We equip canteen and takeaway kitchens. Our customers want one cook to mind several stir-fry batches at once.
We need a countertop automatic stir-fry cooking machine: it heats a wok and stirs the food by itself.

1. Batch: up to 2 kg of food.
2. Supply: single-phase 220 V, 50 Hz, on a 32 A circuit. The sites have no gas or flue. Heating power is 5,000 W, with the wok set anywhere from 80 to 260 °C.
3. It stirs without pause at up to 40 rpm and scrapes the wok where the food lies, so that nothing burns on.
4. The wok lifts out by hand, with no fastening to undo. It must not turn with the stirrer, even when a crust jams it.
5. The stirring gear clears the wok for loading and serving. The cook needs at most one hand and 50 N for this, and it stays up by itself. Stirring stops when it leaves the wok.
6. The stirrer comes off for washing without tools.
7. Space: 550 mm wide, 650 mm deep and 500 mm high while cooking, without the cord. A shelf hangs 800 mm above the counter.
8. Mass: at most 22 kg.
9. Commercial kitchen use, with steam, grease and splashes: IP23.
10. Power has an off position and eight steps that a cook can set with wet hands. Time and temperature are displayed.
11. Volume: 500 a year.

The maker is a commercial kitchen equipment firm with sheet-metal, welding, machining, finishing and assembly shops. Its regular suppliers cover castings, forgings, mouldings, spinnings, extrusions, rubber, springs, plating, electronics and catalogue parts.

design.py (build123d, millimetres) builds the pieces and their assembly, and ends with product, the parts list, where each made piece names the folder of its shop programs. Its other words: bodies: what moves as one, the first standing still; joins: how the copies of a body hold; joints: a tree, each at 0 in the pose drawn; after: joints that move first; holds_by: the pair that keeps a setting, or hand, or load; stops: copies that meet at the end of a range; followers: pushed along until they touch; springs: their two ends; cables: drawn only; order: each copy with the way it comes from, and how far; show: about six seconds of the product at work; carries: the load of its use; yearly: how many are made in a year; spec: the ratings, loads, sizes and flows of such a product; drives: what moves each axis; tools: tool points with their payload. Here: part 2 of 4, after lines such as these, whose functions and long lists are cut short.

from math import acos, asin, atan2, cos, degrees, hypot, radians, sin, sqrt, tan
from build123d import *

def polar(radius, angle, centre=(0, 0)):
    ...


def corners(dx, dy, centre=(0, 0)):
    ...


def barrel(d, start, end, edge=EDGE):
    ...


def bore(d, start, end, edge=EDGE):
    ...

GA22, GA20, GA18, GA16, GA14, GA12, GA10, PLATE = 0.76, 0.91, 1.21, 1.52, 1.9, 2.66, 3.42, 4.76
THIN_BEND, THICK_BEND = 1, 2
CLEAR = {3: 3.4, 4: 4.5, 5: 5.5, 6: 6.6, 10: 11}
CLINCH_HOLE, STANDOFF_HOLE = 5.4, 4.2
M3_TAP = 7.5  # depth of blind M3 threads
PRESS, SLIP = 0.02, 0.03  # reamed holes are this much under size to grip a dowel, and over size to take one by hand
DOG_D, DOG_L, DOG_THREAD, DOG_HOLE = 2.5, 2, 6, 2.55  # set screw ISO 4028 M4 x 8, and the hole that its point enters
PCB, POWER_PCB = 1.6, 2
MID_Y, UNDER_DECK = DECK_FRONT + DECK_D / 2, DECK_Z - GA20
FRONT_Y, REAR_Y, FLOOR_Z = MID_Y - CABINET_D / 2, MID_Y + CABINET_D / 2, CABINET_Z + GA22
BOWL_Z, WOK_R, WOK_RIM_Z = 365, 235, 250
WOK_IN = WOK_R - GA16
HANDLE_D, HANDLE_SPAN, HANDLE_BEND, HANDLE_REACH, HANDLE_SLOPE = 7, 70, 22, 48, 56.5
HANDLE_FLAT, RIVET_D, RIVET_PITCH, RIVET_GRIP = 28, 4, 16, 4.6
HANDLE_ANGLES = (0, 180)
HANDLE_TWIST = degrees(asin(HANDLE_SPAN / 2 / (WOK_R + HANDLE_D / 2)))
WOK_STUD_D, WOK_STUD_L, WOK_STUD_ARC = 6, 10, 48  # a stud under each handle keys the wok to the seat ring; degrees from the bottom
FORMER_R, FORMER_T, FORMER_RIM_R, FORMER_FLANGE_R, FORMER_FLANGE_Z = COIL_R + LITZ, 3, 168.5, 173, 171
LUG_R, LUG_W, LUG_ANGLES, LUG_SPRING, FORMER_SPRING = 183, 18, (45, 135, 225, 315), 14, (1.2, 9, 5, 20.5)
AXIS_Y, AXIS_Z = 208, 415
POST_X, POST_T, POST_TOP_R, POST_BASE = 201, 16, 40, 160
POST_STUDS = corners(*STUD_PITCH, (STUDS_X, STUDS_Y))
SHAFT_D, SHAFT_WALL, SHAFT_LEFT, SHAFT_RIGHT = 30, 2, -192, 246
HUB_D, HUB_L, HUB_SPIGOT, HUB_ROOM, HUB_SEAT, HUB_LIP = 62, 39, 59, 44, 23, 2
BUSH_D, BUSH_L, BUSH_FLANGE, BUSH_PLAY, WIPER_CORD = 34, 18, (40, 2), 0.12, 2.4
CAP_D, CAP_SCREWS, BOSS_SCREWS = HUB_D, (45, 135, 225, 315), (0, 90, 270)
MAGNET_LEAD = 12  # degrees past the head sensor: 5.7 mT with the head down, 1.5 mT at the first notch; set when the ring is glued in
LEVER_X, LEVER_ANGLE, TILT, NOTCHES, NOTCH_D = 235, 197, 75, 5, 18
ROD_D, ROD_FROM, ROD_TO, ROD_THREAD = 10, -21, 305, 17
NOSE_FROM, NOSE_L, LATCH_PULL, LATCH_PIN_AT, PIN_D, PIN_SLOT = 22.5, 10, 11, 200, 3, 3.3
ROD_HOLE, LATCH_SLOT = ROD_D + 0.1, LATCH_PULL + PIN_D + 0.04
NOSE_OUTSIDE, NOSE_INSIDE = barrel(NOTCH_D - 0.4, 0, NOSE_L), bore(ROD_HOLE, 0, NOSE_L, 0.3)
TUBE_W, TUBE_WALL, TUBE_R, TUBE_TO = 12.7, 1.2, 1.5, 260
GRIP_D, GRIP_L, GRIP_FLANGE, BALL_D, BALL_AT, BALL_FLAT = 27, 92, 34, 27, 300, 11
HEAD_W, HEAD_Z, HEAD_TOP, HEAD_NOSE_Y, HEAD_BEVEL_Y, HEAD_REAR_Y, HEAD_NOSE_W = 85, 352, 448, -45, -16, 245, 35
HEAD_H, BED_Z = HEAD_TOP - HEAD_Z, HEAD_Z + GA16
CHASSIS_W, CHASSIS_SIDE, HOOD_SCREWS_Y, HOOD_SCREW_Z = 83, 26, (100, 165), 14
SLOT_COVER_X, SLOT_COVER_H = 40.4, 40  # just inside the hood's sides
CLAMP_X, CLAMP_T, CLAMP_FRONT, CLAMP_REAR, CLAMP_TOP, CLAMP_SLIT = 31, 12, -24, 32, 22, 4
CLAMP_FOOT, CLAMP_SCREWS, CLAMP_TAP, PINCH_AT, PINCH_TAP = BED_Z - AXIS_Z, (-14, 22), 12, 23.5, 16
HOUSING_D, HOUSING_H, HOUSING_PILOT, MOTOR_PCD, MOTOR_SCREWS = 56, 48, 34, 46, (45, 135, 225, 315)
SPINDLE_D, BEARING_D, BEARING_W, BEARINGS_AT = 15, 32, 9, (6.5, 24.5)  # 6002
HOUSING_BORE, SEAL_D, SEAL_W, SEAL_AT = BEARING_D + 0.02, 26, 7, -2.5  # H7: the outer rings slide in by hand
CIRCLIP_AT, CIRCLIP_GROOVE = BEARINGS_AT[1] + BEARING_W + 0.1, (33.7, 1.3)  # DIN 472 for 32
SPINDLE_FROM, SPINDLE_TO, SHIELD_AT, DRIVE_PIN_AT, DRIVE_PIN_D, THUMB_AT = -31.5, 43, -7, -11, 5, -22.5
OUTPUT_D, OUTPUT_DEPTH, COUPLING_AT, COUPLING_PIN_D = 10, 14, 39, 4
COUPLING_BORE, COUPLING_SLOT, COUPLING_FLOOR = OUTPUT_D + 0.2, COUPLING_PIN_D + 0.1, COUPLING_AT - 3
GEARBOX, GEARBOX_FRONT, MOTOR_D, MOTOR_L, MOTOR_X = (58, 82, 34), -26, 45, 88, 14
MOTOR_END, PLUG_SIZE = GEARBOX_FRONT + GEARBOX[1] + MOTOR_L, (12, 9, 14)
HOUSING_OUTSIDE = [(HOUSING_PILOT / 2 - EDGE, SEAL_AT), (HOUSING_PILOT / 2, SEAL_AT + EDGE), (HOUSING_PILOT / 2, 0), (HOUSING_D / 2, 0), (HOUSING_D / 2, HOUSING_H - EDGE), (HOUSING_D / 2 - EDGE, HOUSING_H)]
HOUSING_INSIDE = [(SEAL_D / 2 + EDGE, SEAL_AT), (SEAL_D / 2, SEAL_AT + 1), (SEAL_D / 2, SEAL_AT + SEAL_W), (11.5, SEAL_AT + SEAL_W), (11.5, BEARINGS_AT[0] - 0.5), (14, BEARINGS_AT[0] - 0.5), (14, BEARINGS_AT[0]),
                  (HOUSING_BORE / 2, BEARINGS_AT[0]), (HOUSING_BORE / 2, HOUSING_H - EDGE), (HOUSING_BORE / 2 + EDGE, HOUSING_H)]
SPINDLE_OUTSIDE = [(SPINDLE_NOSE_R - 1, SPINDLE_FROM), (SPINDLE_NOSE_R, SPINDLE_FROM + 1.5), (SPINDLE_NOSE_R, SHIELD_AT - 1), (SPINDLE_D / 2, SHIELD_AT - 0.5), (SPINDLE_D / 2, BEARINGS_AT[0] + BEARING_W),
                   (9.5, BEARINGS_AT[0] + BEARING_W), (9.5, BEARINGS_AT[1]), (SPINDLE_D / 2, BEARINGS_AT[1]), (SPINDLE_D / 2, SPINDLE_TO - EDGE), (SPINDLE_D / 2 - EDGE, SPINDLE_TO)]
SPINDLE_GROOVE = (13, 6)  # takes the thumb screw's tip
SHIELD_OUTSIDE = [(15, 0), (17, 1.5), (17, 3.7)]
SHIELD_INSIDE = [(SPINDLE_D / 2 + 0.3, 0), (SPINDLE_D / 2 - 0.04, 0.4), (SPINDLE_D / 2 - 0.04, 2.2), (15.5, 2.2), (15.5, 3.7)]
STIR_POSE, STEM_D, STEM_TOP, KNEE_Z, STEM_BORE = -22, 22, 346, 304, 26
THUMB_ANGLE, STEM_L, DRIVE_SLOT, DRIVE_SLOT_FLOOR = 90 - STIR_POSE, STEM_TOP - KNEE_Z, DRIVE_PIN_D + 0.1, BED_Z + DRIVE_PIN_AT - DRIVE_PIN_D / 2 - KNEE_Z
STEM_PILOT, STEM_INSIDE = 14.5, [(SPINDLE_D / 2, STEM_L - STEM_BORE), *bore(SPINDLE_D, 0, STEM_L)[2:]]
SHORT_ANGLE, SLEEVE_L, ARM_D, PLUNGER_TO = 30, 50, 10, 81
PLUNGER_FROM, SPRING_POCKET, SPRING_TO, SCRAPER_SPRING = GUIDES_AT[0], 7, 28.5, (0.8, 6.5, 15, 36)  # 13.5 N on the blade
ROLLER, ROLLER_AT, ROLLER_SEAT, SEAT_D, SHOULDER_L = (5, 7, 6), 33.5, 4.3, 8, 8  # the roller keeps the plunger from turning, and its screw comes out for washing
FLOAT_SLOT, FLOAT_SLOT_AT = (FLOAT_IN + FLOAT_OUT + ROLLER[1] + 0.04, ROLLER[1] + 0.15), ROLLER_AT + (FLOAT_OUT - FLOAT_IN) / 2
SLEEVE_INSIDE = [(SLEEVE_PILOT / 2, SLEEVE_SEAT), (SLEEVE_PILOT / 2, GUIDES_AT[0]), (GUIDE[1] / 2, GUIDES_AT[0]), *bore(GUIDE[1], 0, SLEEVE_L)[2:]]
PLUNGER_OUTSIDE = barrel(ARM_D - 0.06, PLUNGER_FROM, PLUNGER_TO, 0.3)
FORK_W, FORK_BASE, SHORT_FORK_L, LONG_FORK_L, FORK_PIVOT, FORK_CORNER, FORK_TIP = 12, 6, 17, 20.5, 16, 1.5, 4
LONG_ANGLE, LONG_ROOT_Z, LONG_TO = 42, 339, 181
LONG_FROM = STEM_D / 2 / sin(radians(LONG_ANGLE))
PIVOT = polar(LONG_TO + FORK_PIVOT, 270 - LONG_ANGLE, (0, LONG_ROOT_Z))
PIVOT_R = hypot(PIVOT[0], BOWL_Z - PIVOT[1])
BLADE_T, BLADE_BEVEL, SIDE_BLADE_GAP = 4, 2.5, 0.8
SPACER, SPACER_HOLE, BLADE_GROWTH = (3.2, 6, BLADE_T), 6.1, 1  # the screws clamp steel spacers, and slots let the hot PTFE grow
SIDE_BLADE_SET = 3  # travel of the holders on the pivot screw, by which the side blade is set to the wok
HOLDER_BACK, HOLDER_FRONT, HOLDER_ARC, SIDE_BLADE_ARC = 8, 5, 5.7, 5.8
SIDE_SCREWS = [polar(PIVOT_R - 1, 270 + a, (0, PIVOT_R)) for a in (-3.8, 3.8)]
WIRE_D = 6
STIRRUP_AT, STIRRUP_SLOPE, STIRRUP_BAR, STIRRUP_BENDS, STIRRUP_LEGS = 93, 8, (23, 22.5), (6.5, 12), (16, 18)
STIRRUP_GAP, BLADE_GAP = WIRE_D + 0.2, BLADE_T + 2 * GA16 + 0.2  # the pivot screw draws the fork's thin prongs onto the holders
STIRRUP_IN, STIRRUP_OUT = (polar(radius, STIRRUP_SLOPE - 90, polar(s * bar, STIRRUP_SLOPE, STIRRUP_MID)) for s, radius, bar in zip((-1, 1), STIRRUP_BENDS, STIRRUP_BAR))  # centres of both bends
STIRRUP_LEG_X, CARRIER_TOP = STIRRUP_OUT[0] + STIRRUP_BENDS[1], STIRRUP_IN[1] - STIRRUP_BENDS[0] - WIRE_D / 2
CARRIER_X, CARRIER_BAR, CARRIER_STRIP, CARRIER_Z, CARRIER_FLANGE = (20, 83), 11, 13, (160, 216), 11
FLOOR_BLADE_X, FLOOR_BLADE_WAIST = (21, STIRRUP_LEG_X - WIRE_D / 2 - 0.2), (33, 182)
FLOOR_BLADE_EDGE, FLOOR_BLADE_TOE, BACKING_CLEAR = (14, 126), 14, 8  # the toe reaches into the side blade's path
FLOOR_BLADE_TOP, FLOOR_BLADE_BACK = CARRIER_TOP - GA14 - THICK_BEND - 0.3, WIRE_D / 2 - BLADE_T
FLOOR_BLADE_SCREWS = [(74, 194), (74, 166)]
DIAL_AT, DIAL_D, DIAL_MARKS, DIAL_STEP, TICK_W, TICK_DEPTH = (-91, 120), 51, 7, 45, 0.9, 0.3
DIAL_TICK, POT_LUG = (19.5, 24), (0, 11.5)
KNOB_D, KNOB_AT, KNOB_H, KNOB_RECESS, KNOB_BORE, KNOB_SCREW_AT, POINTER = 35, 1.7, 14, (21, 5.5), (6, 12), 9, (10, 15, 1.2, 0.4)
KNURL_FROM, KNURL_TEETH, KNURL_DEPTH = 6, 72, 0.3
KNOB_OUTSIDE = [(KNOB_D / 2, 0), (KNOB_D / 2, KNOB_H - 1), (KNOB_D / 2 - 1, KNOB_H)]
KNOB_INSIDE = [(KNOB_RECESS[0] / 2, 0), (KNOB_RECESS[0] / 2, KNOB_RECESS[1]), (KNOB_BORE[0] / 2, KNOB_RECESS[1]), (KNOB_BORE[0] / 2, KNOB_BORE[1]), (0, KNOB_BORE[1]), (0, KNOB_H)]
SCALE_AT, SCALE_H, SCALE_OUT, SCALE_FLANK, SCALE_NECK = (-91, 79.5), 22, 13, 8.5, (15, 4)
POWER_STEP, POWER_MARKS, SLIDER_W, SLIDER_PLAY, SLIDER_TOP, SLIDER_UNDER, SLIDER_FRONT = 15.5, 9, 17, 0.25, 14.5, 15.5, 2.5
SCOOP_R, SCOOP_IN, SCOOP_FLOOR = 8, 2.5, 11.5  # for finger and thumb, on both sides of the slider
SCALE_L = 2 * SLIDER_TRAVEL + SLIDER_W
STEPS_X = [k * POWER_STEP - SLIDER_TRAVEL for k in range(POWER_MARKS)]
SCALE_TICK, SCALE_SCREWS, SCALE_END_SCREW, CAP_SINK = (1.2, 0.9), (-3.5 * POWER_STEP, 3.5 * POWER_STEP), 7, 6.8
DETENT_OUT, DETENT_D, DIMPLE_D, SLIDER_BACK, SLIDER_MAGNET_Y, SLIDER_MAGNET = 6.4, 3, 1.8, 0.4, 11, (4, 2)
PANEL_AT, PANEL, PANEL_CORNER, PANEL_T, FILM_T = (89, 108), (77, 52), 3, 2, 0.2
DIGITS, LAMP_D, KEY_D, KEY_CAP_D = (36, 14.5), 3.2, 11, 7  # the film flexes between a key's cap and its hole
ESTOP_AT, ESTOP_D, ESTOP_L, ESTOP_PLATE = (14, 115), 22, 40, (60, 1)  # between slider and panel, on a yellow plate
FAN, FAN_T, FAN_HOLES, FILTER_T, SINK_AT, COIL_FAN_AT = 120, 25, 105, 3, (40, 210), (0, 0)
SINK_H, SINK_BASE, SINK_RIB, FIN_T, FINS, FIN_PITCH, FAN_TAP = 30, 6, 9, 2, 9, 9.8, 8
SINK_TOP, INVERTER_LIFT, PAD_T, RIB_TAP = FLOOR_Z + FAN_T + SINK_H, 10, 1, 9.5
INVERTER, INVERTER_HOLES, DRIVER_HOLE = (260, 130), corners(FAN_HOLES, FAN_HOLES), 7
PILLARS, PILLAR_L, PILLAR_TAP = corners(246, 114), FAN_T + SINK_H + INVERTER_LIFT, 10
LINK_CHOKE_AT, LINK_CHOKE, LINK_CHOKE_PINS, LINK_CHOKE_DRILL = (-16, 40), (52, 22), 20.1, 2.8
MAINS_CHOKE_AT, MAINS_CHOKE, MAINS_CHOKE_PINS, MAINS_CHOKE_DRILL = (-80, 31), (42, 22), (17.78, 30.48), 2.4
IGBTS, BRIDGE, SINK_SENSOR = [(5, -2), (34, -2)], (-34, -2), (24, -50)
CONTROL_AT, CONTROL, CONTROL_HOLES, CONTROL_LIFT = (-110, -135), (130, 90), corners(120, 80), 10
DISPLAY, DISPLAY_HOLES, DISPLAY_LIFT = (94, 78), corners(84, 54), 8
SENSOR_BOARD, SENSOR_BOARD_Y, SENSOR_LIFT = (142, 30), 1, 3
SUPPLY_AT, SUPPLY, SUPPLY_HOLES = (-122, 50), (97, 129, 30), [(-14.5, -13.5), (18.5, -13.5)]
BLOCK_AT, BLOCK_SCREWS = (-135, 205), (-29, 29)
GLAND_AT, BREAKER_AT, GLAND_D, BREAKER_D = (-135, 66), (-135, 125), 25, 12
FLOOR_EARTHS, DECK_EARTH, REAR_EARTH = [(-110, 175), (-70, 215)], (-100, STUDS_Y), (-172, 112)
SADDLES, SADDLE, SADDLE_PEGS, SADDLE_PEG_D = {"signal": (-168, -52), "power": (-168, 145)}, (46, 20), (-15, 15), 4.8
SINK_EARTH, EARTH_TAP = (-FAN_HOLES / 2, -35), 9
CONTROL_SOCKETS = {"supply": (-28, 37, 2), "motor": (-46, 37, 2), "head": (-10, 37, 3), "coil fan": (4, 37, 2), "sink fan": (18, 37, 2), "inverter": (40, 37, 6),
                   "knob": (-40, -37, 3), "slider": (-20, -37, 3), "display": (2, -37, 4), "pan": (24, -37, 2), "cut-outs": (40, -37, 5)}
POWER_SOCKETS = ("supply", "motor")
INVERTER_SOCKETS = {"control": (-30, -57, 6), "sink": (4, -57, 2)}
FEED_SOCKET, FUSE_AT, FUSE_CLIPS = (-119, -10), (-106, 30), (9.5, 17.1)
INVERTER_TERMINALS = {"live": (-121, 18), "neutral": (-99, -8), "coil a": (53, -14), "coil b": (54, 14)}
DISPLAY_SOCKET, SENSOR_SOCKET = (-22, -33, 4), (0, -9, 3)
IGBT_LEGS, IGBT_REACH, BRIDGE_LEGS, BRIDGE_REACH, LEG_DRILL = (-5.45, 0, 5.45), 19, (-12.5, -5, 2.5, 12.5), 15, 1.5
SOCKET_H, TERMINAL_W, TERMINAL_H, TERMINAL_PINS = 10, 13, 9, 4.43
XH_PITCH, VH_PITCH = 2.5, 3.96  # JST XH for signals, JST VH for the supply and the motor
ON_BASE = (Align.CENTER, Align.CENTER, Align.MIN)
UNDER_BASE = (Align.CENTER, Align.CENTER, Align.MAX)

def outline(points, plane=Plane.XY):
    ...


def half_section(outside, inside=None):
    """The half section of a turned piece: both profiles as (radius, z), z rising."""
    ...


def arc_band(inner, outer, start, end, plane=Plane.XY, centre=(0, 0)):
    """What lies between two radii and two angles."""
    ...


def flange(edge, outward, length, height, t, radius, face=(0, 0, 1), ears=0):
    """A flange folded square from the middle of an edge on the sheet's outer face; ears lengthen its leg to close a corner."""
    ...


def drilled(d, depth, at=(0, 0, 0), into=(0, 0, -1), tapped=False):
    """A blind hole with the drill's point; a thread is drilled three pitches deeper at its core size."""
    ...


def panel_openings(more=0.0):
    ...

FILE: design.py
def make_latch_nose():
    with BuildPart() as nose:
        revolve(half_section(NOSE_OUTSIDE, NOSE_INSIDE), Axis.Z)
    return nose.part


def make_latch_tube():
    with BuildPart() as tube:
        with BuildSketch(Plane.XY.offset(NOSE_FROM + NOSE_L)):
            RectangleRounded(TUBE_W, TUBE_W, TUBE_R)
            RectangleRounded(TUBE_W - 2 * TUBE_WALL, TUBE_W - 2 * TUBE_WALL, TUBE_R - TUBE_WALL, mode=Mode.SUBTRACT)
        extrude(amount=TUBE_TO - NOSE_FROM - NOSE_L)
        with BuildSketch(Plane.YZ):  # under the grip
            with Locations((0, LATCH_PIN_AT - LATCH_PULL / 2)):
                SlotOverall(LATCH_SLOT, PIN_SLOT, rotation=90)
        extrude(amount=TUBE_W, both=True, mode=Mode.SUBTRACT)
    return tube.part


def make_grip():
    r, ribs, pads = GRIP_D / 2, 12, 3
    with BuildPart() as grip:
        revolve(half_section([(r - 3, 0), (r, 2.5), (r, GRIP_L - 5), (GRIP_FLANGE / 2, GRIP_L - 2.5), (GRIP_FLANGE / 2, GRIP_L)]), Axis.Z)
        with Locations((0, 0, 3)), PolarLocations(r, ribs):
            Box(1.8, 1.2, GRIP_L - 10, align=ON_BASE, mode=Mode.SUBTRACT)
        for k in range(2 * pads):
            with Locations((0, 0, 12 + 13 * k)), PolarLocations(r, ribs // 2, 360 / ribs * (k % 2 + 0.5)):
                Box(2.4, 6.4, 2.5, mode=Mode.SUBTRACT)
        with BuildSketch():
            RectangleRounded(TUBE_W - 0.4, TUBE_W - 0.4, TUBE_R)
        extrude(amount=GRIP_L, mode=Mode.SUBTRACT)
    return grip.part


def make_ball_knob():
    with BuildPart() as ball:
        Sphere(BALL_D / 2)
        split(bisect_by=Plane.XY.offset(-BALL_FLAT))
        with Locations((0, 0, -BALL_FLAT)):
            Cylinder(ROD_D / 2, ROD_THREAD + 1, align=ON_BASE, mode=Mode.SUBTRACT)
    return ball.part


# ---------------------------------------------------------------- head


def nose_line(inset=0.0):
    """The head's bevelled nose from left to right, set in from its outer faces."""
    bevel = atan2(HEAD_BEVEL_Y - HEAD_NOSE_Y, (HEAD_W - HEAD_NOSE_W) / 2)
    half = [(HEAD_NOSE_W / 2 - inset * tan(bevel / 2), HEAD_NOSE_Y + inset), (HEAD_W / 2 - inset * sin(bevel), HEAD_BEVEL_Y + inset * cos(bevel))]
    return [(-x, y) for x, y in half[::-1]] + half


def head_plan(half_width, rear, inset=0.0):
    (x0, y0), (x1, y1) = nose_line(inset)[2:]
    half = [(x0, y0), (half_width, y0 + (half_width - x0) * (y1 - y0) / (x1 - x0)), (half_width, rear)]
    return outline(half + [(-x, y) for x, y in half[::-1]])


def make_head_hood():
    half, front = HEAD_W / 2 - THIN_BEND - GA22, nose_line(GA22)[-1][1]
    with BuildPart() as hood:
        extrude(head_plan(half, HEAD_REAR_Y), amount=GA22, dir=(0, 0, -1))
        for s in (-1, 1):
            add(flange((s * half, (front + HEAD_REAR_Y) / 2, 0), (s, 0, 0), HEAD_REAR_Y - front, HEAD_H, GA22, THIN_BEND))
        with BuildSketch(Plane.YZ):  # the hood slides on from the front
            SlotCenterPoint((HEAD_REAR_Y, AXIS_Z - HEAD_TOP), (AXIS_Y, AXIS_Z - HEAD_TOP), SHAFT_D + 0.6)
            with Locations([(y, HOOD_SCREW_Z - HEAD_H) for y in HOOD_SCREWS_Y]):
                Circle(CLEAR[4] / 2)
        extrude(amount=HEAD_W, both=True, mode=Mode.SUBTRACT)
    return hood.part


def make_head_nose():
    outer, inner = nose_line(), nose_line(GA22)
    with BuildPart() as nose:
        with BuildSketch():
            with BuildLine():
                FilletPolyline(*outer, radius=THIN_BEND + GA22)
                FilletPolyline(*inner, radius=THIN_BEND)
                for k in (0, -1):
                    Line(outer[k], inner[k])
            make_face()
        extrude(amount=HEAD_H - GA22, dir=(0, 0, 1))
    return nose.part


def make_head_chassis():
    inset = THICK_BEND + GA16
    half, rear, front, down = CHASSIS_W / 2 - inset, HEAD_REAR_Y - inset, HEAD_BEVEL_Y + 2, (0, 0, -1)
    with BuildPart() as chassis:
        extrude(head_plan(half, rear, GA22 + 0.4), amount=GA16, dir=(0, 0, 1))
        add(flange((0, rear, 0), (0, 1, 0), 2 * half, HEAD_H - GA22 - 1, GA16, THICK_BEND, down, ears=inset - 0.3))
        for s in (-1, 1):
            add(flange((s * half, (front + rear) / 2, 0), (s, 0, 0), rear - front, CHASSIS_SIDE, GA16, THICK_BEND, down))
        Hole(HOUSING_PILOT / 2 + 0.1)
        with Locations([polar(MOTOR_PCD / 2, a) for a in MOTOR_SCREWS] + [(s * CLAMP_X, AXIS_Y + y) for s in (-1, 1) for y in CLAMP_SCREWS]):
            Hole(CLEAR[5] / 2)
        with Locations(Plane.YZ), Locations([(y, HOOD_SCREW_Z) for y in HOOD_SCREWS_Y]):
            Hole(CLINCH_HOLE / 2)
    return chassis.part


def make_slot_cover():
    """Closes the hood's slot behind the shaft."""
    with BuildPart() as cover:
        with BuildSketch():
            Rectangle(HEAD_REAR_Y - GA16 - AXIS_Y, SLOT_COVER_H, align=(Align.MIN, Align.CENTER))
            Circle(SHAFT_D / 2 + 0.6, mode=Mode.SUBTRACT)
        extrude(amount=GA16 / 2, both=True)
    return cover.part


def clamp_outline():
    with BuildSketch() as side:
        add(outline([(CLAMP_FRONT, CLAMP_FOOT), (CLAMP_REAR, CLAMP_FOOT), (CLAMP_REAR, CLAMP_TOP), (CLAMP_FRONT, CLAMP_TOP)]))
        fillet(side.vertices().group_by(Axis.Y)[-1].sort_by(Axis.X)[0], 20)
    return side.sketch


def make_shaft_clamp():
    with BuildPart() as clamp:
        with BuildSketch():
            add(clamp_outline())
            Circle(SHAFT_D / 2, mode=Mode.SUBTRACT)
            Rectangle(CLAMP_REAR, CLAMP_SLIT, align=(Align.MIN, Align.CENTER), mode=Mode.SUBTRACT)
        extrude(amount=CLAMP_T / 2, both=True)
        with Locations(Plane((PINCH_AT, CLAMP_TOP, 0), z_dir=(0, 1, 0))):
            Hole(CLEAR[6] / 2, CLAMP_TOP)
        with Locations(Plane((0, CLAMP_TOP, 0), z_dir=(0, 1, 0))):  # M4
            Hole(2, CLAMP_TOP)
        add(drilled(6, PINCH_TAP, (PINCH_AT, 0, 0), (0, -1, 0), tapped=True), mode=Mode.SUBTRACT)
        for x in CLAMP_SCREWS:
            add(drilled(5, CLAMP_TAP, (x, CLAMP_FOOT, 0), (0, 1, 0), tapped=True), mode=Mode.SUBTRACT)
    return clamp.part


def make_spindle_housing():
    with BuildPart() as housing:
        revolve(half_section(HOUSING_OUTSIDE, HOUSING_INSIDE), Axis.Z)
        with Locations((0, 0, CIRCLIP_AT)):
            Cylinder(CIRCLIP_GROOVE[0] / 2, CIRCLIP_GROOVE[1], align=ON_BASE, mode=Mode.SUBTRACT)
        with Locations([polar(MOTOR_PCD / 2, a) for a in MOTOR_SCREWS]):
            Hole(CLEAR[5] / 2)
    return housing.part


def make_spindle():
    with BuildPart() as spindle:
        revolve(half_section(SPINDLE_OUTSIDE), Axis.Z)
        with BuildSketch(Plane.XZ):
            with Locations((SPINDLE_GROOVE[0] / 2, THUMB_AT)):
                Rectangle(2, SPINDLE_GROOVE[1], align=(Align.MIN, Align.CENTER))
        revolve(axis=Axis.Z, mode=Mode.SUBTRACT)
        add(drilled(COUPLING_BORE, OUTPUT_DEPTH, (0, 0, SPINDLE_TO)), mode=Mode.SUBTRACT)
        with Locations((0, 0, COUPLING_FLOOR)):  # takes the pin of the gearmotor's shaft
            Box(2 * SPINDLE_D, COUPLING_SLOT, 10, align=ON_BASE, mode=Mode.SUBTRACT)
        with Locations(Plane.YZ.shift_origin((0, 0, DRIVE_PIN_AT))):
            Hole((DRIVE_PIN_D - PRESS) / 2)
    return spindle.part


def make_drip_shield():
    with BuildPart() as shield:
        revolve(half_section(SHIELD_OUTSIDE, SHIELD_INSIDE), Axis.Z)
    return shield.part


def make_gearmotor_case():
    width, length, height = GEARBOX
    with BuildPart() as case:
        with BuildSketch():
            with Locations((0, GEARBOX_FRONT + length / 2)):
                RectangleRounded(width, length, 8)
        extrude(amount=height)
        Cylinder(BEARING_D / 2 - 0.04, 3, align=UNDER_BASE)
        with Locations(Plane((MOTOR_X, MOTOR_END, height / 2), x_dir=(1, 0, 0), z_dir=(0, -1, 0))):
            Cylinder(MOTOR_D / 2, MOTOR_L, align=ON_BASE)
            Cylinder(height / 2 - 1, MOTOR_L + 24, align=ON_BASE)
            Box(15, 12, 8, align=UNDER_BASE)
            with Locations((0, 0, -3)):
                Box(*PLUG_SIZE, align=UNDER_BASE, mode=Mode.SUBTRACT)
        with Locations((0, 0, height - 6)):
            Hole(OUTPUT_D / 2 + 0.03, height)
        with Locations([polar(MOTOR_PCD / 2, a) for a in MOTOR_SCREWS]):
            Cylinder(2.5, 13, align=ON_BASE, mode=Mode.SUBTRACT)
    return case.part


def make_gearmotor_output():
    with BuildPart() as output:
        revolve(half_section(barrel(OUTPUT_D, SPINDLE_TO - OUTPUT_DEPTH + 1 - HOUSING_H, GEARBOX[2] - 6.1)), Axis.Z)
        with Locations(Plane.YZ.shift_origin((0, 0, COUPLING_AT - HOUSING_H))):
            Hole(COUPLING_PIN_D / 2)
    return output.part


def make_lip_seal():
    r = SPINDLE_D / 2
    with BuildPart() as seal:
        revolve(outline([(r + 1, 0), (SEAL_D / 2, 0), (SEAL_D / 2, SEAL_W), (SEAL_D / 2 - 1.5, SEAL_W), (SEAL_D / 2 - 1.5, 1.5), (r + 2, 1.5), (r + 2, 6), (r + 0.6, 6), (r - 0.25, 5), (r + 1, 2.5)], Plane.XZ), Axis.Z)
    return seal.part


def make_circlip():
    with BuildPart() as clip:
        extrude(arc_band(BEARING_D / 2 - 2.2, CIRCLIP_GROOVE[0] / 2, 20, 340), amount=1.2, dir=(0, 0, 1))
    return clip.part


# ---------------------------------------------------------------- stirrer


def mitre(z, angle):
    return Plane((0, 0, z), z_dir=(-sin(radians(angle)), 0, cos(radians(angle))))


def make_stem():
    """Stands on its knee."""
    with BuildPart() as stem:
        revolve(half_section(barrel(STEM_D, -STEM_D, STEM_L)), Axis.Z)
        split(bisect_by=mitre(0, SHORT_ANGLE / 2))
        add(drilled(STEM_PILOT, STEM_BORE + 0.5, (0, 0, STEM_L)), mode=Mode.SUBTRACT)
        revolve(half_section(STEM_INSIDE), Axis.Z, mode=Mode.SUBTRACT)
        with Locations((0, 0, DRIVE_SLOT_FLOOR)):
            Box(2 * STEM_D, DRIVE_SLOT, 10, align=ON_BASE, mode=Mode.SUBTRACT)
        with Locations(Plane((0, 0, BED_Z + THUMB_AT - KNEE_Z), z_dir=(*polar(1, THUMB_ANGLE), 0))):  # M4
            Cylinder(2, STEM_D, align=ON_BASE, mode=Mode.SUBTRACT)
    return stem.part


def make_sleeve():
    with BuildPart() as sleeve:
        revolve(half_section(barrel(STEM_D, -STEM_D, SLEEVE_L)), Axis.Z)
        split(bisect_by=mitre(0, -SHORT_ANGLE / 2))
        revolve(half_section(SLEEVE_INSIDE), Axis.Z, mode=Mode.SUBTRACT)
        with BuildSketch(Plane.XZ):  # at the back: it guides the roller, and the sleeve rinses and drains through it
            with Locations((0, FLOAT_SLOT_AT)):
                SlotOverall(*FLOAT_SLOT, rotation=90)
        extrude(amount=-STEM_D, mode=Mode.SUBTRACT)
    return sleeve.part


def make_plunger():
    with BuildPart() as plunger:
        revolve(half_section(PLUNGER_OUTSIDE), Axis.Z)
        with Locations((0, 0, SPRING_TO)):
            Cylinder(SPRING_POCKET / 2, SPRING_TO, align=UNDER_BASE, mode=Mode.SUBTRACT)
        with Locations(Plane((0, ROLLER_SEAT, ROLLER_AT), z_dir=(0, 1, 0))):  # M4 with a spot face
            Hole(2)
            Cylinder(SEAT_D / 2, 2, align=ON_BASE, mode=Mode.SUBTRACT)
    return plunger.part


def make_long_arm():
    with BuildPart() as arm:
        Cylinder(ARM_D / 2, LONG_TO, align=ON_BASE)
        split(bisect_by=mitre(LONG_FROM, LONG_ANGLE - 90))
    return arm.part


def fork(length, gap):
    with BuildPart() as block:
        Box(FORK_W, FORK_W, length, align=ON_BASE)
        with Locations((0, 0, FORK_BASE)):
            Box(FORK_W, gap, length, align=ON_BASE, mode=Mode.SUBTRACT)
    return block.part


def make_stirrup_fork():
    with BuildPart() as block:
        add(fork(SHORT_FORK_L, STIRRUP_GAP))
        fillet(block.edges().filter_by(Axis.Z).group_by(SortBy.LENGTH)[-1], FORK_CORNER)
    return block.part


def make_blade_fork():
    with BuildPart() as block:
        add(fork(LONG_FORK_L, BLADE_GAP))
        fillet(block.edges().filter_by(Axis.Y).group_by(Axis.Z)[-1], FORK_TIP)
        with Locations(Plane.XZ.shift_origin((0, 0, FORK_PIVOT))):
            Hole(CLEAR[3] / 2)
    return block.part


def side_plate(reach, arc, hole, corner=0):
    """A plate about its pivot, curved like the wok."""
    with BuildSketch() as plate:
        add(arc_band(PIVOT_R - HOLDER_BACK, reach, 270 - arc, 270 + arc, centre=(0, PIVOT_R)))
        if corner:
            fillet(plate.vertices(), corner)
        SlotCenterToCenter(SIDE_BLADE_SET, hole, rotation=90, mode=Mode.SUBTRACT)
        with Locations(SIDE_SCREWS):
            Circle(hole / 2, mode=Mode.SUBTRACT)
    return plate.sketch


def make_blade_holder():
    with BuildPart() as holder:
        extrude(side_plate(PIVOT_R + HOLDER_FRONT, HOLDER_ARC, CLEAR[3], corner=2.5), amount=GA16, dir=(0, 0, 1))
    return holder.part


def make_side_blade():
    """It runs away from the cook, so its bevel trails."""
    with BuildPart() as blade:
        with BuildSketch():
            add(side_plate(WOK_IN - SIDE_BLADE_GAP, SIDE_BLADE_ARC, SPACER_HOLE))
            with Locations(SIDE_SCREWS[1]):
                SlotCenterToCenter(BLADE_GROWTH, SPACER_HOLE, mode=Mode.SUBTRACT)
        extrude(amount=BLADE_T, dir=(0, 0, 1))
        chamfer(blade.edges().group_by(Axis.Z)[-1].sort_by(Axis.Y)[0], BLADE_BEVEL)
    return blade.part


def make_stirrup():
    (small, large), (short, long) = STIRRUP_BENDS, STIRRUP_LEGS
    with BuildPart() as stirrup:
        with BuildLine() as wire:
            tail = Line(polar(short, 0, polar(small, 270, STIRRUP_IN)), polar(small, 270, STIRRUP_IN))
            eye = JernArc(tail @ 1, tail % 1, small, STIRRUP_SLOPE - 180)
            bar = PolarLine(eye @ 1, sum(STIRRUP_BAR), STIRRUP_SLOPE)
            knee = JernArc(bar @ 1, bar % 1, large, -90 - STIRRUP_SLOPE)
            PolarLine(knee @ 1, long, 270)
        with BuildSketch(Plane(tail @ 0, z_dir=tail % 0)):
            Circle(WIRE_D / 2)
        sweep(path=wire.line)
    return stirrup.part

def make_blade_carrier():
    (left, right), (low, high) = CARRIER_X, CARRIER_Z
    fold, strip, under = CARRIER_TOP - THICK_BEND - GA14, right - CARRIER_STRIP, CARRIER_TOP - CARRIER_BAR
    with BuildPart() as carrier:
        with BuildSketch() as web:
            add(outline([(left, fold), (left, under), (strip, under), (strip, low), (right, low), (right, high), (strip + 2, high), (strip + 2, fold - 1), (strip, fold - 1), (strip, fold)]))
            fillet(web.vertices().group_by(Axis.Y)[0], 3)
            with Locations(FLOOR_BLADE_SCREWS):
                Circle(CLEAR[3] / 2, mode=Mode.SUBTRACT)
        extrude(amount=GA14, dir=(0, 0, -1))
        add(flange(((left + strip) / 2, fold, 0), (0, 1, 0), strip - left, CARRIER_FLANGE, GA14, THICK_BEND))
    return carrier.part


def floor_plate(reach, *head):
    """The outline of the floor blade or its backing: from the corners of its head, right to left, down to a radius about the bowl's centre."""
    waist, (inner, outer) = FLOOR_BLADE_WAIST, (270 + degrees(asin(x / WOK_IN)) for x in FLOOR_BLADE_EDGE)
    heel, toe, cap = (polar(radius, angle, (0, BOWL_Z)) for radius, angle in ((reach, inner), (reach, outer), (WOK_IN - FLOOR_BLADE_TOE, outer)))
    with BuildSketch() as plate:
        with BuildLine():
            Polyline(toe, cap, (head[0][0], waist[1]), *head)
            RadiusArc(head[-1], waist, -25)
            Line(waist, heel)
            RadiusArc(heel, toe, -reach)
        make_face()
        fillet(plate.vertices().filter_by_position(Axis.Y, waist[1] - 0.1, waist[1] + 0.1), 5)
    return plate.sketch


def make_floor_blade():
    """It runs toward the cook, so its bevel trails."""
    (left, right), (upper, lower) = FLOOR_BLADE_X, FLOOR_BLADE_SCREWS
    with BuildPart() as blade:
        with BuildSketch():
            add(floor_plate(WOK_IN - 0.02, (right, FLOOR_BLADE_TOP), (left, FLOOR_BLADE_TOP)))
            with Locations(upper):
                SlotCenterToCenter(BLADE_GROWTH, SPACER_HOLE, rotation=90, mode=Mode.SUBTRACT)
            with Locations(lower):
                Circle(SPACER_HOLE / 2, mode=Mode.SUBTRACT)
        extrude(amount=BLADE_T, dir=(0, 0, 1))
        chamfer(blade.edges().group_by(Axis.Z)[0].sort_by(Axis.Y)[0], BLADE_BEVEL)
    return blade.part


def make_blade_backing():  # takes the blade's drag; welded under the carrier's flange and along the stirrup's leg
    right, ear, top = STIRRUP_LEG_X - sqrt(WIRE_D**2 / 4 - FLOOR_BLADE_BACK**2), CARRIER_X[1] - CARRIER_STRIP + 2, CARRIER_TOP - GA14
    with BuildPart() as backing:
        with BuildSketch():
            add(floor_plate(WOK_IN - BACKING_CLEAR, (right, STIRRUP_OUT[1] - 1), (ear, STIRRUP_OUT[1] - 1), (ear, top), (FLOOR_BLADE_X[0], top)))
            with Locations(FLOOR_BLADE_SCREWS):
                Circle(CLEAR[3] / 2, mode=Mode.SUBTRACT)
        extrude(amount=GA12, dir=(0, 0, 1))
    return backing.part


# ---------------------------------------------------------------- front controls; z points out of the wall

DIAL_ANGLES = [180 - k * DIAL_STEP for k in range(DIAL_MARKS)]


def make_dial(ticks=True):
    with BuildPart() as dial:
        Cylinder(DIAL_D / 2, GA18, align=ON_BASE)
        Hole(5.1)
        with Locations(POT_LUG):
            Hole(1.5)
        if ticks:
            with Locations([Rot(0, 0, a) * Pos(sum(DIAL_TICK) / 2, 0, GA18) for a in DIAL_ANGLES]):
                Box(DIAL_TICK[1] - DIAL_TICK[0], TICK_W, TICK_DEPTH, align=UNDER_BASE, mode=Mode.SUBTRACT)
    return dial.part


def make_speed_knob():
    start, end, width, depth = POINTER
    with BuildPart() as knob:
        revolve(half_section(KNOB_OUTSIDE, KNOB_INSIDE), Axis.Z)
        with BuildSketch(Plane.XY.offset(KNOB_H)):
            SlotCenterPoint((-(start + end) / 2, 0), (-start, 0), width)
        extrude(amount=-depth, mode=Mode.SUBTRACT)
        with BuildSketch(Plane.XY.offset(KNURL_FROM)), PolarLocations(KNOB_D / 2, KNURL_TEETH):
            RegularPolygon(KNURL_DEPTH, 4)
        extrude(amount=KNOB_H, mode=Mode.SUBTRACT)
        with Locations(Plane.XZ.shift_origin((0, 0, KNOB_SCREW_AT))):  # M4
            Cylinder(2, KNOB_D, align=ON_BASE, mode=Mode.SUBTRACT)
    return knob.part


def make_potentiometer_case():
    with BuildPart() as case:
        Cylinder(13, 12, align=UNDER_BASE)
        Cylinder(5, 7.3, align=ON_BASE)
        with Locations(POT_LUG):
            Cylinder(1.4, 1.8, align=ON_BASE)
        with Locations((-15, 0, -8)):
            Box(8, 14, 2)
        with Locations((0, 0, 7.3)):
            Hole(3.03, 15)
    return case.part


def make_potentiometer_shaft():
    with BuildPart() as shaft:
        revolve(half_section(barrel(KNOB_BORE[0] - 0.04, -7.6, GA22 + KNOB_AT + KNOB_BORE[1])), Axis.Z)
        with Locations((0, -4, 8)):
            Box(6, 4, 10, align=ON_BASE, mode=Mode.SUBTRACT)
    return shaft.part


def make_emergency_stop():
    r = ESTOP_D / 2
    with BuildPart() as button:
        revolve(half_section([(r - 1, -ESTOP_L), (r - 1, -12), (r, -12), (r, 0), (14, 0), (14, 3), (10, 3), (10, 12), (20, 15), (20, 22), (17, 26)]), Axis.Z)
    return button.part


def scale_section(more=0.0, neck=True):
    """Across the scale bar: x up the wall, y out from it."""
    half, (narrow, step) = SCALE_H / 2 + more, SCALE_NECK
    back = [(half, step - more), (narrow / 2 + more, step - more), (narrow / 2 + more, 0)] if neck else [(half, 0)]
    with BuildSketch() as section:
        with BuildLine():
            Polyline((half, SCALE_FLANK + more), *back, *[(-x, y) for x, y in back[::-1]], (-half, SCALE_FLANK + more))
            ThreePointArc((half, SCALE_FLANK + more), (0, SCALE_OUT + more), (-half, SCALE_FLANK + more))
        make_face()
        if neck:
            fillet(section.vertices().filter_by(lambda v: abs(v.X) > half - 0.1), 1.6 if more else 1.4)
    return section.sketch


def make_scale_bar():
    with BuildPart() as bar:
        with BuildSketch(Plane.YZ):
            add(scale_section())
        extrude(amount=SCALE_L / 2, both=True)
        with Locations([(x, 0, SCALE_OUT) for x in STEPS_X]):
            Box(SCALE_TICK[0], SCALE_H, SCALE_TICK[1], align=UNDER_BASE, mode=Mode.SUBTRACT)
        with Locations([Plane((x, -SCALE_H / 2, DETENT_OUT), z_dir=(0, 1, 0)) for x in STEPS_X]):
            Cone(DIMPLE_D / 2, 0, DIMPLE_D / 2, align=ON_BASE, mode=Mode.SUBTRACT)
        for x in SCALE_SCREWS:
            add(drilled(3, M3_TAP, (x, 0, 0), (0, 0, 1), tapped=True), mode=Mode.SUBTRACT)
        for s in (-1, 1):
            add(drilled(3, M3_TAP, (s * SCALE_L / 2, 0, SCALE_END_SCREW), (-s, 0, 0), tapped=True), mode=Mode.SUBTRACT)
    return bar.part


def make_scale_cap(drill=True):
    with BuildPart() as cap:
        extrude(scale_section(0.3, neck=False), amount=PLATE, dir=(0, 0, 1))
        if drill:
            with Locations((0, SCALE_END_SCREW, PLATE)):
                CounterSinkHole(CLEAR[3] / 2, CAP_SINK / 2, counter_sink_angle=90)
    return cap.part


def slider_outline():
    flank, back = SCALE_FLANK + SLIDER_FRONT, SLIDER_BACK
    with BuildSketch() as section:
        with BuildLine():
            Polyline((SLIDER_TOP, flank), (SLIDER_TOP, back), (-SLIDER_UNDER, back), (-SLIDER_UNDER, flank))
            ThreePointArc((SLIDER_TOP, flank), (0, SCALE_OUT + SLIDER_PLAY + SLIDER_FRONT), (-SLIDER_UNDER, flank))
        make_face()
        fillet(section.vertices().group_by(Axis.Y)[-1], 3)
    return section.sketch


def slider_section():
    with BuildSketch() as section:
        add(slider_outline())
        add(scale_section(SLIDER_PLAY), mode=Mode.SUBTRACT)
    return section.sketch


def make_power_slider():
    with BuildPart() as slider:
        with BuildSketch(Plane.YZ):
            add(slider_section())
        extrude(amount=SLIDER_W / 2, both=True)
        with Locations([(s * (SLIDER_W / 2 + SCOOP_R - SCOOP_IN), 0, SCOOP_FLOOR) for s in (-1, 1)]):
            Cylinder(SCOOP_R, SCALE_OUT, align=ON_BASE, mode=Mode.SUBTRACT)
        with Locations(Plane((0, -SLIDER_UNDER, DETENT_OUT), z_dir=(0, -1, 0))):
            Hole(DETENT_D / 2 + 0.05, SLIDER_UNDER - SCALE_H / 2)
        with Locations((0, SLIDER_MAGNET_Y, SLIDER_BACK)):
            Cylinder(SLIDER_MAGNET[0] / 2 + 0.05, SLIDER_MAGNET[1], align=ON_BASE, mode=Mode.SUBTRACT)
    return slider.part


def make_detent_case():
    with BuildPart() as case:
        Cylinder(DETENT_D / 2, 4.2, align=ON_BASE)
        with Locations((0, 0, 4.2)):
            Hole(1.03, 3.6)
    return case.part


def make_detent_ball():
    with BuildPart() as ball:
        Sphere(1)
    return ball.part


def make_panel_overlay():
    with BuildPart() as overlay:
        with BuildSketch():
            RectangleRounded(*PANEL, PANEL_CORNER)
            add(panel_openings(), mode=Mode.SUBTRACT)
        extrude(amount=PANEL_T)
    return overlay.part


def make_panel_film():
    """Closes the panel over windows, lamps and keys."""
    with BuildPart() as film:
        with BuildSketch():
            RectangleRounded(*PANEL, PANEL_CORNER)
        extrude(amount=FILM_T)
    return film.part


def make_display_window():
    with BuildPart() as window:
        Box(DIGITS[0] - 0.1, DIGITS[1] - 0.1, PANEL_T, align=ON_BASE)
    return window.part




def board(size, holes, centre=(0, 0), more=(), t=PCB):
    """A bare board with its screw holes; `more` gives further holes as (diameter, places)."""
    with BuildPart() as bare:
        with BuildSketch():
            with Locations(centre):
                RectangleRounded(*size, 2)
            for d, places in ((3.2, holes), *more):
                with Locations(list(places)):
                    Circle(d / 2, mode=Mode.SUBTRACT)
        extrude(amount=t)
    return bare.part


def make_inverter_board():
    terminals, steps = INVERTER_TERMINALS.values(), (-TERMINAL_PINS, 0, TERMINAL_PINS)
    legs = [(x + leg, y + IGBT_REACH) for x, y in IGBTS for leg in IGBT_LEGS] + [(BRIDGE[0] + leg, BRIDGE[1] + BRIDGE_REACH) for leg in BRIDGE_LEGS]
    return board(INVERTER, INVERTER_HOLES + PILLARS, t=POWER_PCB,
                 more=[(DRIVER_HOLE, [*IGBTS, BRIDGE]), (4.3, terminals), (1.85, [(x + i, y + j) for x, y in terminals for i in steps for j in steps if i or j]), (LEG_DRILL, legs),
                       (2.54, [(FUSE_AT[0], FUSE_AT[1] + s * y) for s in (-1, 1) for y in FUSE_CLIPS]),
                       (LINK_CHOKE_DRILL, [(LINK_CHOKE_AT[0], LINK_CHOKE_AT[1] + s * LINK_CHOKE_PINS / 2) for s in (-1, 1)]), (MAINS_CHOKE_DRILL, corners(*MAINS_CHOKE_PINS, MAINS_CHOKE_AT)),
                       (1.7, [(FEED_SOCKET[0] + s * VH_PITCH, FEED_SOCKET[1]) for s in (-1, 1)])])


def make_control_board():
    return board(CONTROL, CONTROL_HOLES, more=[(1.7, [(x + s * VH_PITCH / 2, y) for x, y, _ in map(CONTROL_SOCKETS.get, POWER_SOCKETS) for s in (-1, 1)])])


def make_display_board():
    return board(DISPLAY, DISPLAY_HOLES)


def make_slider_board():
    return board(SENSOR_BOARD, [(x, 0) for x in SCALE_SCREWS], (0, SENSOR_BOARD_Y))


def sink_section():
    """Across the heat sink, base up: two ribs take the fan's screws."""
    root, points = SINK_BASE, [(-FAN / 2, 0)]
    legs = [(-FAN_HOLES / 2, SINK_RIB), *(((k - (FINS - 1) / 2) * FIN_PITCH, FIN_T) for k in range(FINS)), (FAN_HOLES / 2, SINK_RIB)]
    points.append((-FAN / 2, -root))
    for x, t in legs:
        points += [(x - t / 2, -root), (x - t / 2, -SINK_H), (x + t / 2, -SINK_H), (x + t / 2, -root)]
    return points + [(FAN / 2, -root), (FAN / 2, 0)]


def make_heat_sink():
    with BuildPart() as sink:
        extrude(outline(sink_section(), Plane.XZ), amount=FAN / 2, both=True)
        for x, y in corners(FAN_HOLES, FAN_HOLES):
            add(drilled(4, FAN_TAP, (x, y, -SINK_H), (0, 0, 1), tapped=True), mode=Mode.SUBTRACT)
        for x, y in INVERTER_HOLES:
            add(drilled(3, RIB_TAP, (x, y, 0), tapped=True), mode=Mode.SUBTRACT)
        for x, y in [*IGBTS, BRIDGE, SINK_SENSOR]:
            add(drilled(3, M3_TAP, (x, y, 0), tapped=True), mode=Mode.SUBTRACT)
        add(drilled(5, EARTH_TAP, (*SINK_EARTH, 0), tapped=True), mode=Mode.SUBTRACT)
    return sink.part


def make_power_device(width, length, hole_to_legs, legs, leg_end):
    """A flat package about its screw hole, with its legs bent up to the board."""
    with BuildPart() as device:
        with Locations((0, hole_to_legs - 4 - length / 2)):
            Box(width, length, 5, align=ON_BASE)
        Hole(1.8)
        with Locations([(x, hole_to_legs - 2, 2.6) for x in legs]):
            Box(1.2, 4.6, 0.6, align=ON_BASE)
        with Locations([(x, hole_to_legs, 2.6) for x in legs]):
            Box(1.2, 0.6, leg_end - 2.6, align=ON_BASE)
    return device.part


def make_thermal_pad():
    with BuildPart() as pad:
        with Locations((0, 5)):
            Box(22, 28, PAD_T, align=ON_BASE)
        Hole(1.6)
    return pad.part


def make_choke(d, width):
    """A wound ring that stands on edge on its base plate."""
    with BuildPart() as choke:
        with BuildSketch(Plane.XZ):
            with Locations((0, d / 2)):
                Circle(d / 2)
                Circle(d / 5, mode=Mode.SUBTRACT)
        extrude(amount=width / 2, both=True)
        fillet(choke.edges().filter_by(GeomType.CIRCLE), 3)
        Box(0.85 * d, width + 1, 1.6, align=ON_BASE)
    return choke.part


def make_pillar():
    with BuildPart() as pillar:
        extrude(hexagon(5.5), amount=PILLAR_L)
        for z, align in ((0, ON_BASE), (PILLAR_L, UNDER_BASE)):
            with Locations((0, 0, z)):
                Cylinder(1.5, PILLAR_TAP, align=align, mode=Mode.SUBTRACT)
    return pillar.part


def make_wire_saddle():
    width, height = SADDLE
    with BuildPart() as saddle:
        with BuildSketch(Plane.YZ):
            with Locations((0, height / 2 + 2)):
                Rectangle(width + 4, height + 4)
                RectangleRounded(width, height, 2, mode=Mode.SUBTRACT)
            with Locations((0, height + 3)):
                Rectangle(1, 3, mode=Mode.SUBTRACT)
        extrude(amount=4, both=True)
        with Locations([(0, y) for y in SADDLE_PEGS]):
            Cylinder(SADDLE_PEG_D / 2 - 0.05, GA16 + 0.1, align=UNDER_BASE)
            with Locations((0, 0, -GA16 - 0.1)):
                Cone(SADDLE_PEG_D / 2 - 0.8, SADDLE_PEG_D / 2 + 0.4, 3.5, align=UNDER_BASE)
            Box(2 * SADDLE_PEG_D, 1.8, 6, align=UNDER_BASE, mode=Mode.SUBTRACT)
    return saddle.part


def make_ring_lug(hole, t=0.8):
    with BuildPart() as lug:
        Cylinder(hole * 0.95, t, align=ON_BASE)
        with Locations((0, -hole - 4)):
            Box(4, 12, t, align=ON_BASE)
        with Locations((0, -hole - 7, 2.2)):
            Cylinder(2.2, 8, rotation=(90, 0, 0))
        Hole(hole / 2)
    return lug.part


def make_fan():
    with BuildPart() as fan:
        with BuildSketch():
            RectangleRounded(FAN, FAN, 6)
            Circle(FAN / 2 - 2, mode=Mode.SUBTRACT)
            with Locations(corners(FAN_HOLES, FAN_HOLES)):
                Circle(2.2, mode=Mode.SUBTRACT)
        extrude(amount=FAN_T)
        with Locations((0, 0, 2)):
            Cylinder(21, FAN_T - 2, align=ON_BASE)
        with Locations((0, 0, FAN_T)), PolarLocations(39, 4, 45):
            Box(42, 4, 2, align=UNDER_BASE)
        with Locations((0, 0, 11)), PolarLocations(37, 7):
            Box(36, 24, 1.2, rotation=(38, 0, 0))
    return fan.part


def make_fan_filter():
    with BuildPart() as mesh:
        with BuildSketch():
            RectangleRounded(FAN, FAN, 6)
            with GridLocations(31, 31, 3, 3):
                Rectangle(29, 29, mode=Mode.SUBTRACT)
            with Locations(corners(FAN_HOLES, FAN_HOLES)):
                Circle(2.2, mode=Mode.SUBTRACT)
        extrude(amount=FILTER_T)
    return mesh.part


def make_power_supply():
    width, length, height = SUPPLY
    with BuildPart() as supply:
        Box(width, length, height, align=ON_BASE)
        with Locations((0, length / 2 - 7, 18)):  # terminals
            Box(width - 4, 14, height, align=ON_BASE, mode=Mode.SUBTRACT)
        with Locations((0, length / 2 - 7, 18)), GridLocations(9.5, 0, 8, 1):
            Box(1.2, 12, 6, align=ON_BASE)
        with Locations((0, -8, height)), GridLocations(8, 34, 10, 3):
            Box(3, 26, 1, align=UNDER_BASE, mode=Mode.SUBTRACT)
        with Locations(SUPPLY_HOLES):
            Cylinder(1.5, 3, align=ON_BASE, mode=Mode.SUBTRACT)
    return supply.part


def make_terminal_block():
    with BuildPart() as block:
        Box(68, 16, 5, align=ON_BASE)
        Box(42, 28, 18, align=ON_BASE)
        with GridLocations(13.5, 0, 4, 1):
            Box(1.5, 28, 24, align=ON_BASE)
        with Locations((0, 0, 18)), GridLocations(13.5, 14, 3, 2):
            Cylinder(3.5, 2.5, align=ON_BASE)
        with Locations([(x, 0) for x in BLOCK_SCREWS]):
            Hole(2.2)
    return block.part


def make_breaker():
    with BuildPart() as breaker:
        Box(38, 34, 42, align=UNDER_BASE)
        Cylinder(BREAKER_D / 2, 7, align=ON_BASE)
        Cylinder(2.5, 16, align=ON_BASE)
    return breaker.part


def make_cord_gland():
    with BuildPart() as gland:
        with BuildSketch():
            RegularPolygon(15, 6, major_radius=False)
        extrude(amount=5)
        revolve(half_section([(GLAND_D / 2, -9), (GLAND_D / 2, 0), (14, 0), (14, 18), (10, 25)]), Axis.Z)
        Hole(7)
    return gland.part


def make_socket(pins, pitch=XH_PITCH):
    """A keyed JST header with its plug."""
    scale_by = pitch / XH_PITCH
    with BuildPart() as socket:
        Box(pitch * pins + 2.4, 5.8 * scale_by, 7 * scale_by, align=ON_BASE)
        Box(pitch * pins + 0.8, 4.2 * scale_by, SOCKET_H * scale_by, align=ON_BASE)
        with Locations((0, -2.9 * scale_by, 3)):
            Box(2, 1.6, 5 * scale_by, align=ON_BASE)
    return socket.part


def make_screw_terminal():
    with BuildPart() as terminal:
        Box(TERMINAL_W, TERMINAL_W, TERMINAL_H - 2.5, align=ON_BASE)
        Cylinder(3.8, TERMINAL_H, align=ON_BASE)
    return terminal.part


def make_digit_display():
    with BuildPart() as digits:
        Box(40.2, 12.8, 7, align=ON_BASE)
    return digits.part


def make_lamp():
    top = DISPLAY_LIFT + GA22 + PANEL_T - 1.7
    with BuildPart() as lamp:
        Cylinder(2, 6, align=ON_BASE)
        Cylinder(1.5, top, align=ON_BASE)
        with Locations((0, 0, top)):
            Sphere(1.5)
    return lamp.part


def make_key():
    with BuildPart() as key:
        Box(6, 6, 3.5, align=ON_BASE)
        Cylinder(1.75, 7, align=ON_BASE)
        revolve(half_section(barrel(KEY_CAP_D, 6, DISPLAY_LIFT + GA22 + PANEL_T)), Axis.Z)
    return key.part


# ---------------------------------------------------------------- standard parts

HEADS = {"ISO4762": {3: (5.5, 3, 2.5), 4: (7, 4, 3), 6: (10, 6, 5)}, "ISO7380": {3: (5.7, 1.65, 2), 4: (7.6, 2.2, 2.5), 5: (9.5, 2.75, 3)}}
NUTS = {3: (5.5, 2.4), 4: (7, 3.2), 5: (8, 4.7), 6: (10, 5.2)}


def hexagon(across, z=0.0):
    with BuildSketch(Plane.XY.offset(z)) as six:
        RegularPolygon(across / 2, 6, major_radius=False)
    return six.sketch


def make_screw(standard, d, length):
    wide, high, key = HEADS[standard][d]
    crown = [(wide / 2, 0.9 * high), (0.45 * wide, high)] if standard == "ISO4762" else [(wide / 2, 0.15 * high), (0.45 * wide, 0.45 * high), (0.35 * wide, 0.8 * high), (0.24 * wide, high)]
    with BuildPart() as screw:
        revolve(half_section([(0.39 * d, -length), (d / 2, 0.12 * d - length), (d / 2, 0), (wide / 2, 0), *crown]), Axis.Z)
        extrude(hexagon(key, high), amount=-0.55 * high, mode=Mode.SUBTRACT)
    return screw.part


def make_countersunk_screw(length):
    with BuildPart() as screw:
        revolve(half_section([(1.5, -length), (1.5, -1.86), (3.36, 0)]), Axis.Z)
        extrude(hexagon(2), amount=-1.3, mode=Mode.SUBTRACT)
    return screw.part


def make_set_screw(d, length):
    with BuildPart() as screw:
        revolve(half_section([(0.39 * d, -length), (d / 2, 0.12 * d - length), (d / 2, 0)]), Axis.Z)
        extrude(hexagon(d / 2), amount=-d, mode=Mode.SUBTRACT)
    return screw.part


def make_dog_screw():
    with BuildPart() as screw:
        revolve(half_section([(DOG_D / 2 - 0.2, -DOG_THREAD - DOG_L), (DOG_D / 2, 0.2 - DOG_THREAD - DOG_L), (DOG_D / 2, -DOG_THREAD), (1.6, -DOG_THREAD), (2, 0.4 - DOG_THREAD), (2, 0)]), Axis.Z)
        extrude(hexagon(2), amount=-2.5, mode=Mode.SUBTRACT)
    return screw.part


def make_shoulder_screw():
    r, length = ROLLER[0] / 2 - 0.02, SHOULDER_L
    with BuildPart() as screw:
        revolve(half_section([(1.6, -8), (2, -7.6), (2, 0), (r, 0), (r, length), (4.5, length), (4.5, length + 3.5), (4, length + 4)]), Axis.Z)
        extrude(hexagon(2.5, length + 4), amount=-2.2, mode=Mode.SUBTRACT)
    return screw.part


def make_wrapped_bush(inside, outside, length):
    with BuildPart() as bush:
        revolve(half_section(barrel(outside, 0, length, 0.4), bore(inside, 0, length, 0.2)), Axis.Z)
    return bush.part


def make_thumb_screw():
    with BuildPart() as screw:
        revolve(half_section([(1.5, -8), (2, -7.5), (2, 0), (7.5, 0), (8, 0.5), (8, 3), (7.5, 3.5)]), Axis.Z)
    return screw.part


def make_nut(d, size=None, collar=0.0):
    across, high = size or NUTS[d]
    with BuildPart() as nut:
        extrude(hexagon(across), amount=high)
        if collar:
            Cylinder(0.47 * across, high + collar, align=ON_BASE)
        Hole(d / 2)
    return nut.part


def make_ring(inside, outside, length):
    """A washer, spacer, bearing ring or standoff."""
    with BuildPart() as ring:
        Cylinder(outside / 2, length, align=ON_BASE)
        Hole(inside / 2)
    return ring.part


def make_spring(size, fitted):
    wire, outside, *_ = size
    return make_ring(outside - 2 * wire, outside, fitted)


def make_pin(d, length):
    with BuildPart() as pin:
        revolve(half_section(barrel(d, 0, length, min(0.1 * d, 0.1 * length))), Axis.Z)
    return pin.part


def make_weld_stud(d, length):
    with BuildPart() as stud:
        Cylinder(d / 2, length, align=ON_BASE)
        Cylinder(d / 2 + 0.75, 0.8, align=ON_BASE)
    return stud.part


def make_clinch_nut():
    with BuildPart() as nut:
        Cylinder(3.95, 2, align=ON_BASE)
        Cylinder(CLINCH_HOLE / 2, 0.9, align=UNDER_BASE)
        Hole(2)
    return nut.part


def make_rivet():
    with BuildPart() as rivet:
        Cylinder(RIVET_D / 2, RIVET_GRIP, align=UNDER_BASE)
        for z, way in ((0, 1), (-RIVET_GRIP, -1)):
            with BuildSketch(Plane.XZ):
                with BuildLine():
                    Polyline((0, z + way * 2.4), (0, z), (3.5, z))
                    RadiusArc((3.5, z), (0, z + way * 2.4), -way * 3.75)
                make_face()
            revolve(axis=Axis.Z)
    return rivet.part


def make_wiper_ring():
    with BuildPart() as ring:
        Torus((SHAFT_D + WIPER_CORD) / 2, WIPER_CORD / 2)
    return ring.part


def make_motor_plug():
    with BuildPart() as plug:
        Box(PLUG_SIZE[0] + 0.06, PLUG_SIZE[1] + 0.06, PLUG_SIZE[2], align=ON_BASE)
    return plug.part


# ---------------------------------------------------------------- places

FLIP = Rot(180, 0, 0)
BOWL = Pos(0, 0, BOWL_Z)
FRONT = Plane((0, FRONT_Y, 0), x_dir=(1, 0, 0), z_dir=(0, -1, 0)).location
REAR = Plane((0, REAR_Y, 0), x_dir=(-1, 0, 0), z_dir=(0, 1, 0)).location


def sideways(side, x, y=AXIS_Y, z=AXIS_Z):
    """z points out to the left (-1) or right (1), y up."""
    return Plane((side * x, y, z), x_dir=(0, side, 0), z_dir=(side, 0, 0)).location


def along_arm(z, angle):
    """z runs down an arm that leaves the spindle's axis at this height and angle."""
    return STIRRER * Pos(0, 0, z) * Rot(0, 180 - angle, 0)


HANDLE_PLACES = [BOWL * Rot(0, 0, turn) * Rot(0, 180 - HANDLE_SLOPE, 0) * Rot(0, 0, 180) * Pos(0, 0, (WOK_R + HANDLE_D / 2) * cos(radians(HANDLE_TWIST))) for turn in HANDLE_ANGLES]
RIVET_PLACES = [handle * Pos(0, s * HANDLE_SPAN / 2) * Rot(-s * HANDLE_TWIST, 0, 0) * Pos(k * RIVET_PITCH / 2, 0, -0.1 * HANDLE_D) for handle in HANDLE_PLACES for s in (-1, 1) for k in (-1, 1)]
WOK_STUD_AXES = [BOWL * Rot(0, 0, turn) * Rot(0, 180 - WOK_STUD_ARC, 0) * Rot(0, 0, 90) for turn in HANDLE_ANGLES]  # z out through the wok's wall, y up along it
LUGS = [polar(LUG_R, a) for a in LUG_ANGLES]
LUG_Z = FORMER_FLANGE_Z - FORMER_T
STUDS = [(s * x, y) for s in (-1, 1) for x, y in POST_STUDS]
HUBS = [sideways(-1, POST_X - HUB_L), sideways(1, POST_X - HUB_L) * Rot(0, 0, CAP_SCREWS[0])]
LEFT_FACE, RIGHT_FACE = sideways(-1, POST_X + POST_T), sideways(1, POST_X + POST_T)
MAGNET_RING = sideways(-1, -SHAFT_LEFT) * Rot(0, 0, MAGNET_LEAD)
LEVER_WAY = (0, *polar(1, LEVER_ANGLE))
LEVER = Plane((LEVER_X, AXIS_Y, AXIS_Z), x_dir=(1, 0, 0), z_dir=LEVER_WAY).location
BED = Pos(0, 0, BED_Z)
STIRRER = Rot(0, 0, STIR_POSE)
SPINDLE = BED * STIRRER
ARMS = STIRRER * Plane.XZ.location  # the arms' plane, z toward the cook
SHORT_ARM, LONG_ARM = along_arm(KNEE_Z, SHORT_ANGLE), along_arm(LONG_ROOT_Z, -LONG_ANGLE)
SIDE_BLADE = ARMS * Pos(*PIVOT) * Rot(0, 0, degrees(asin(PIVOT[0] / PIVOT_R)))
CARRIER_FACE = WIRE_D / 2 + GA14
DIAL, SCALE, PANEL_PLACE = FRONT * Pos(*DIAL_AT), FRONT * Pos(*SCALE_AT), FRONT * Pos(*PANEL_AT)
ESTOP = FRONT * Pos(*ESTOP_AT)
SCALE_ENDS = [SCALE * Plane((s * SCALE_L / 2, 0, 0), x_dir=(0, s, 0), z_dir=(s, 0, 0)).location for s in (-1, 1)]
DETENT = SCALE * Plane((0, -SLIDER_UNDER, DETENT_OUT), x_dir=(1, 0, 0), z_dir=(0, 1, 0)).location
DETENT_BALL_AT = SLIDER_UNDER - SCALE_H / 2 + DIMPLE_D / 2 - sqrt(2)
DISPLAY_TOP = PANEL_PLACE * Pos(0, 0, -GA22 - DISPLAY_LIFT)
SENSOR_TOP = SCALE * Rot(0, 180, 0) * Pos(0, 0, GA22 + SENSOR_LIFT + PCB)
UNDER_FLOOR = FLOOR_Z - GA16
SINK = Pos(*SINK_AT, SINK_TOP)
INVERTER_TOP = SINK * Pos(0, 0, INVERTER_LIFT + POWER_PCB)
CONTROL_TOP = Pos(*CONTROL_AT, UNDER_FLOOR + CONTROL_LIFT + PCB)
UNDER_BOARD = Pos(0, 0, -PCB)
SOCKETS = {**{name: (CONTROL_TOP * Pos(x, y), pins) for name, (x, y, pins) in CONTROL_SOCKETS.items()},
           **{name: (INVERTER_TOP * Pos(x, y), pins) for name, (x, y, pins) in INVERTER_SOCKETS.items()},
           "keys": (DISPLAY_TOP * Pos(*DISPLAY_SOCKET[:2], -PCB) * Rot(0, 180, 0), DISPLAY_SOCKET[2]), "steps": (SENSOR_TOP * Pos(*SENSOR_SOCKET[:2]), SENSOR_SOCKET[2])}
EARTH_STUDS = [Pos(*DECK_EARTH, UNDER_DECK - GA18) * Rot(0, 0, 90) * FLIP, REAR * Pos(-REAR_EARTH[0], REAR_EARTH[1], -GA22) * Rot(0, 180, 0)]
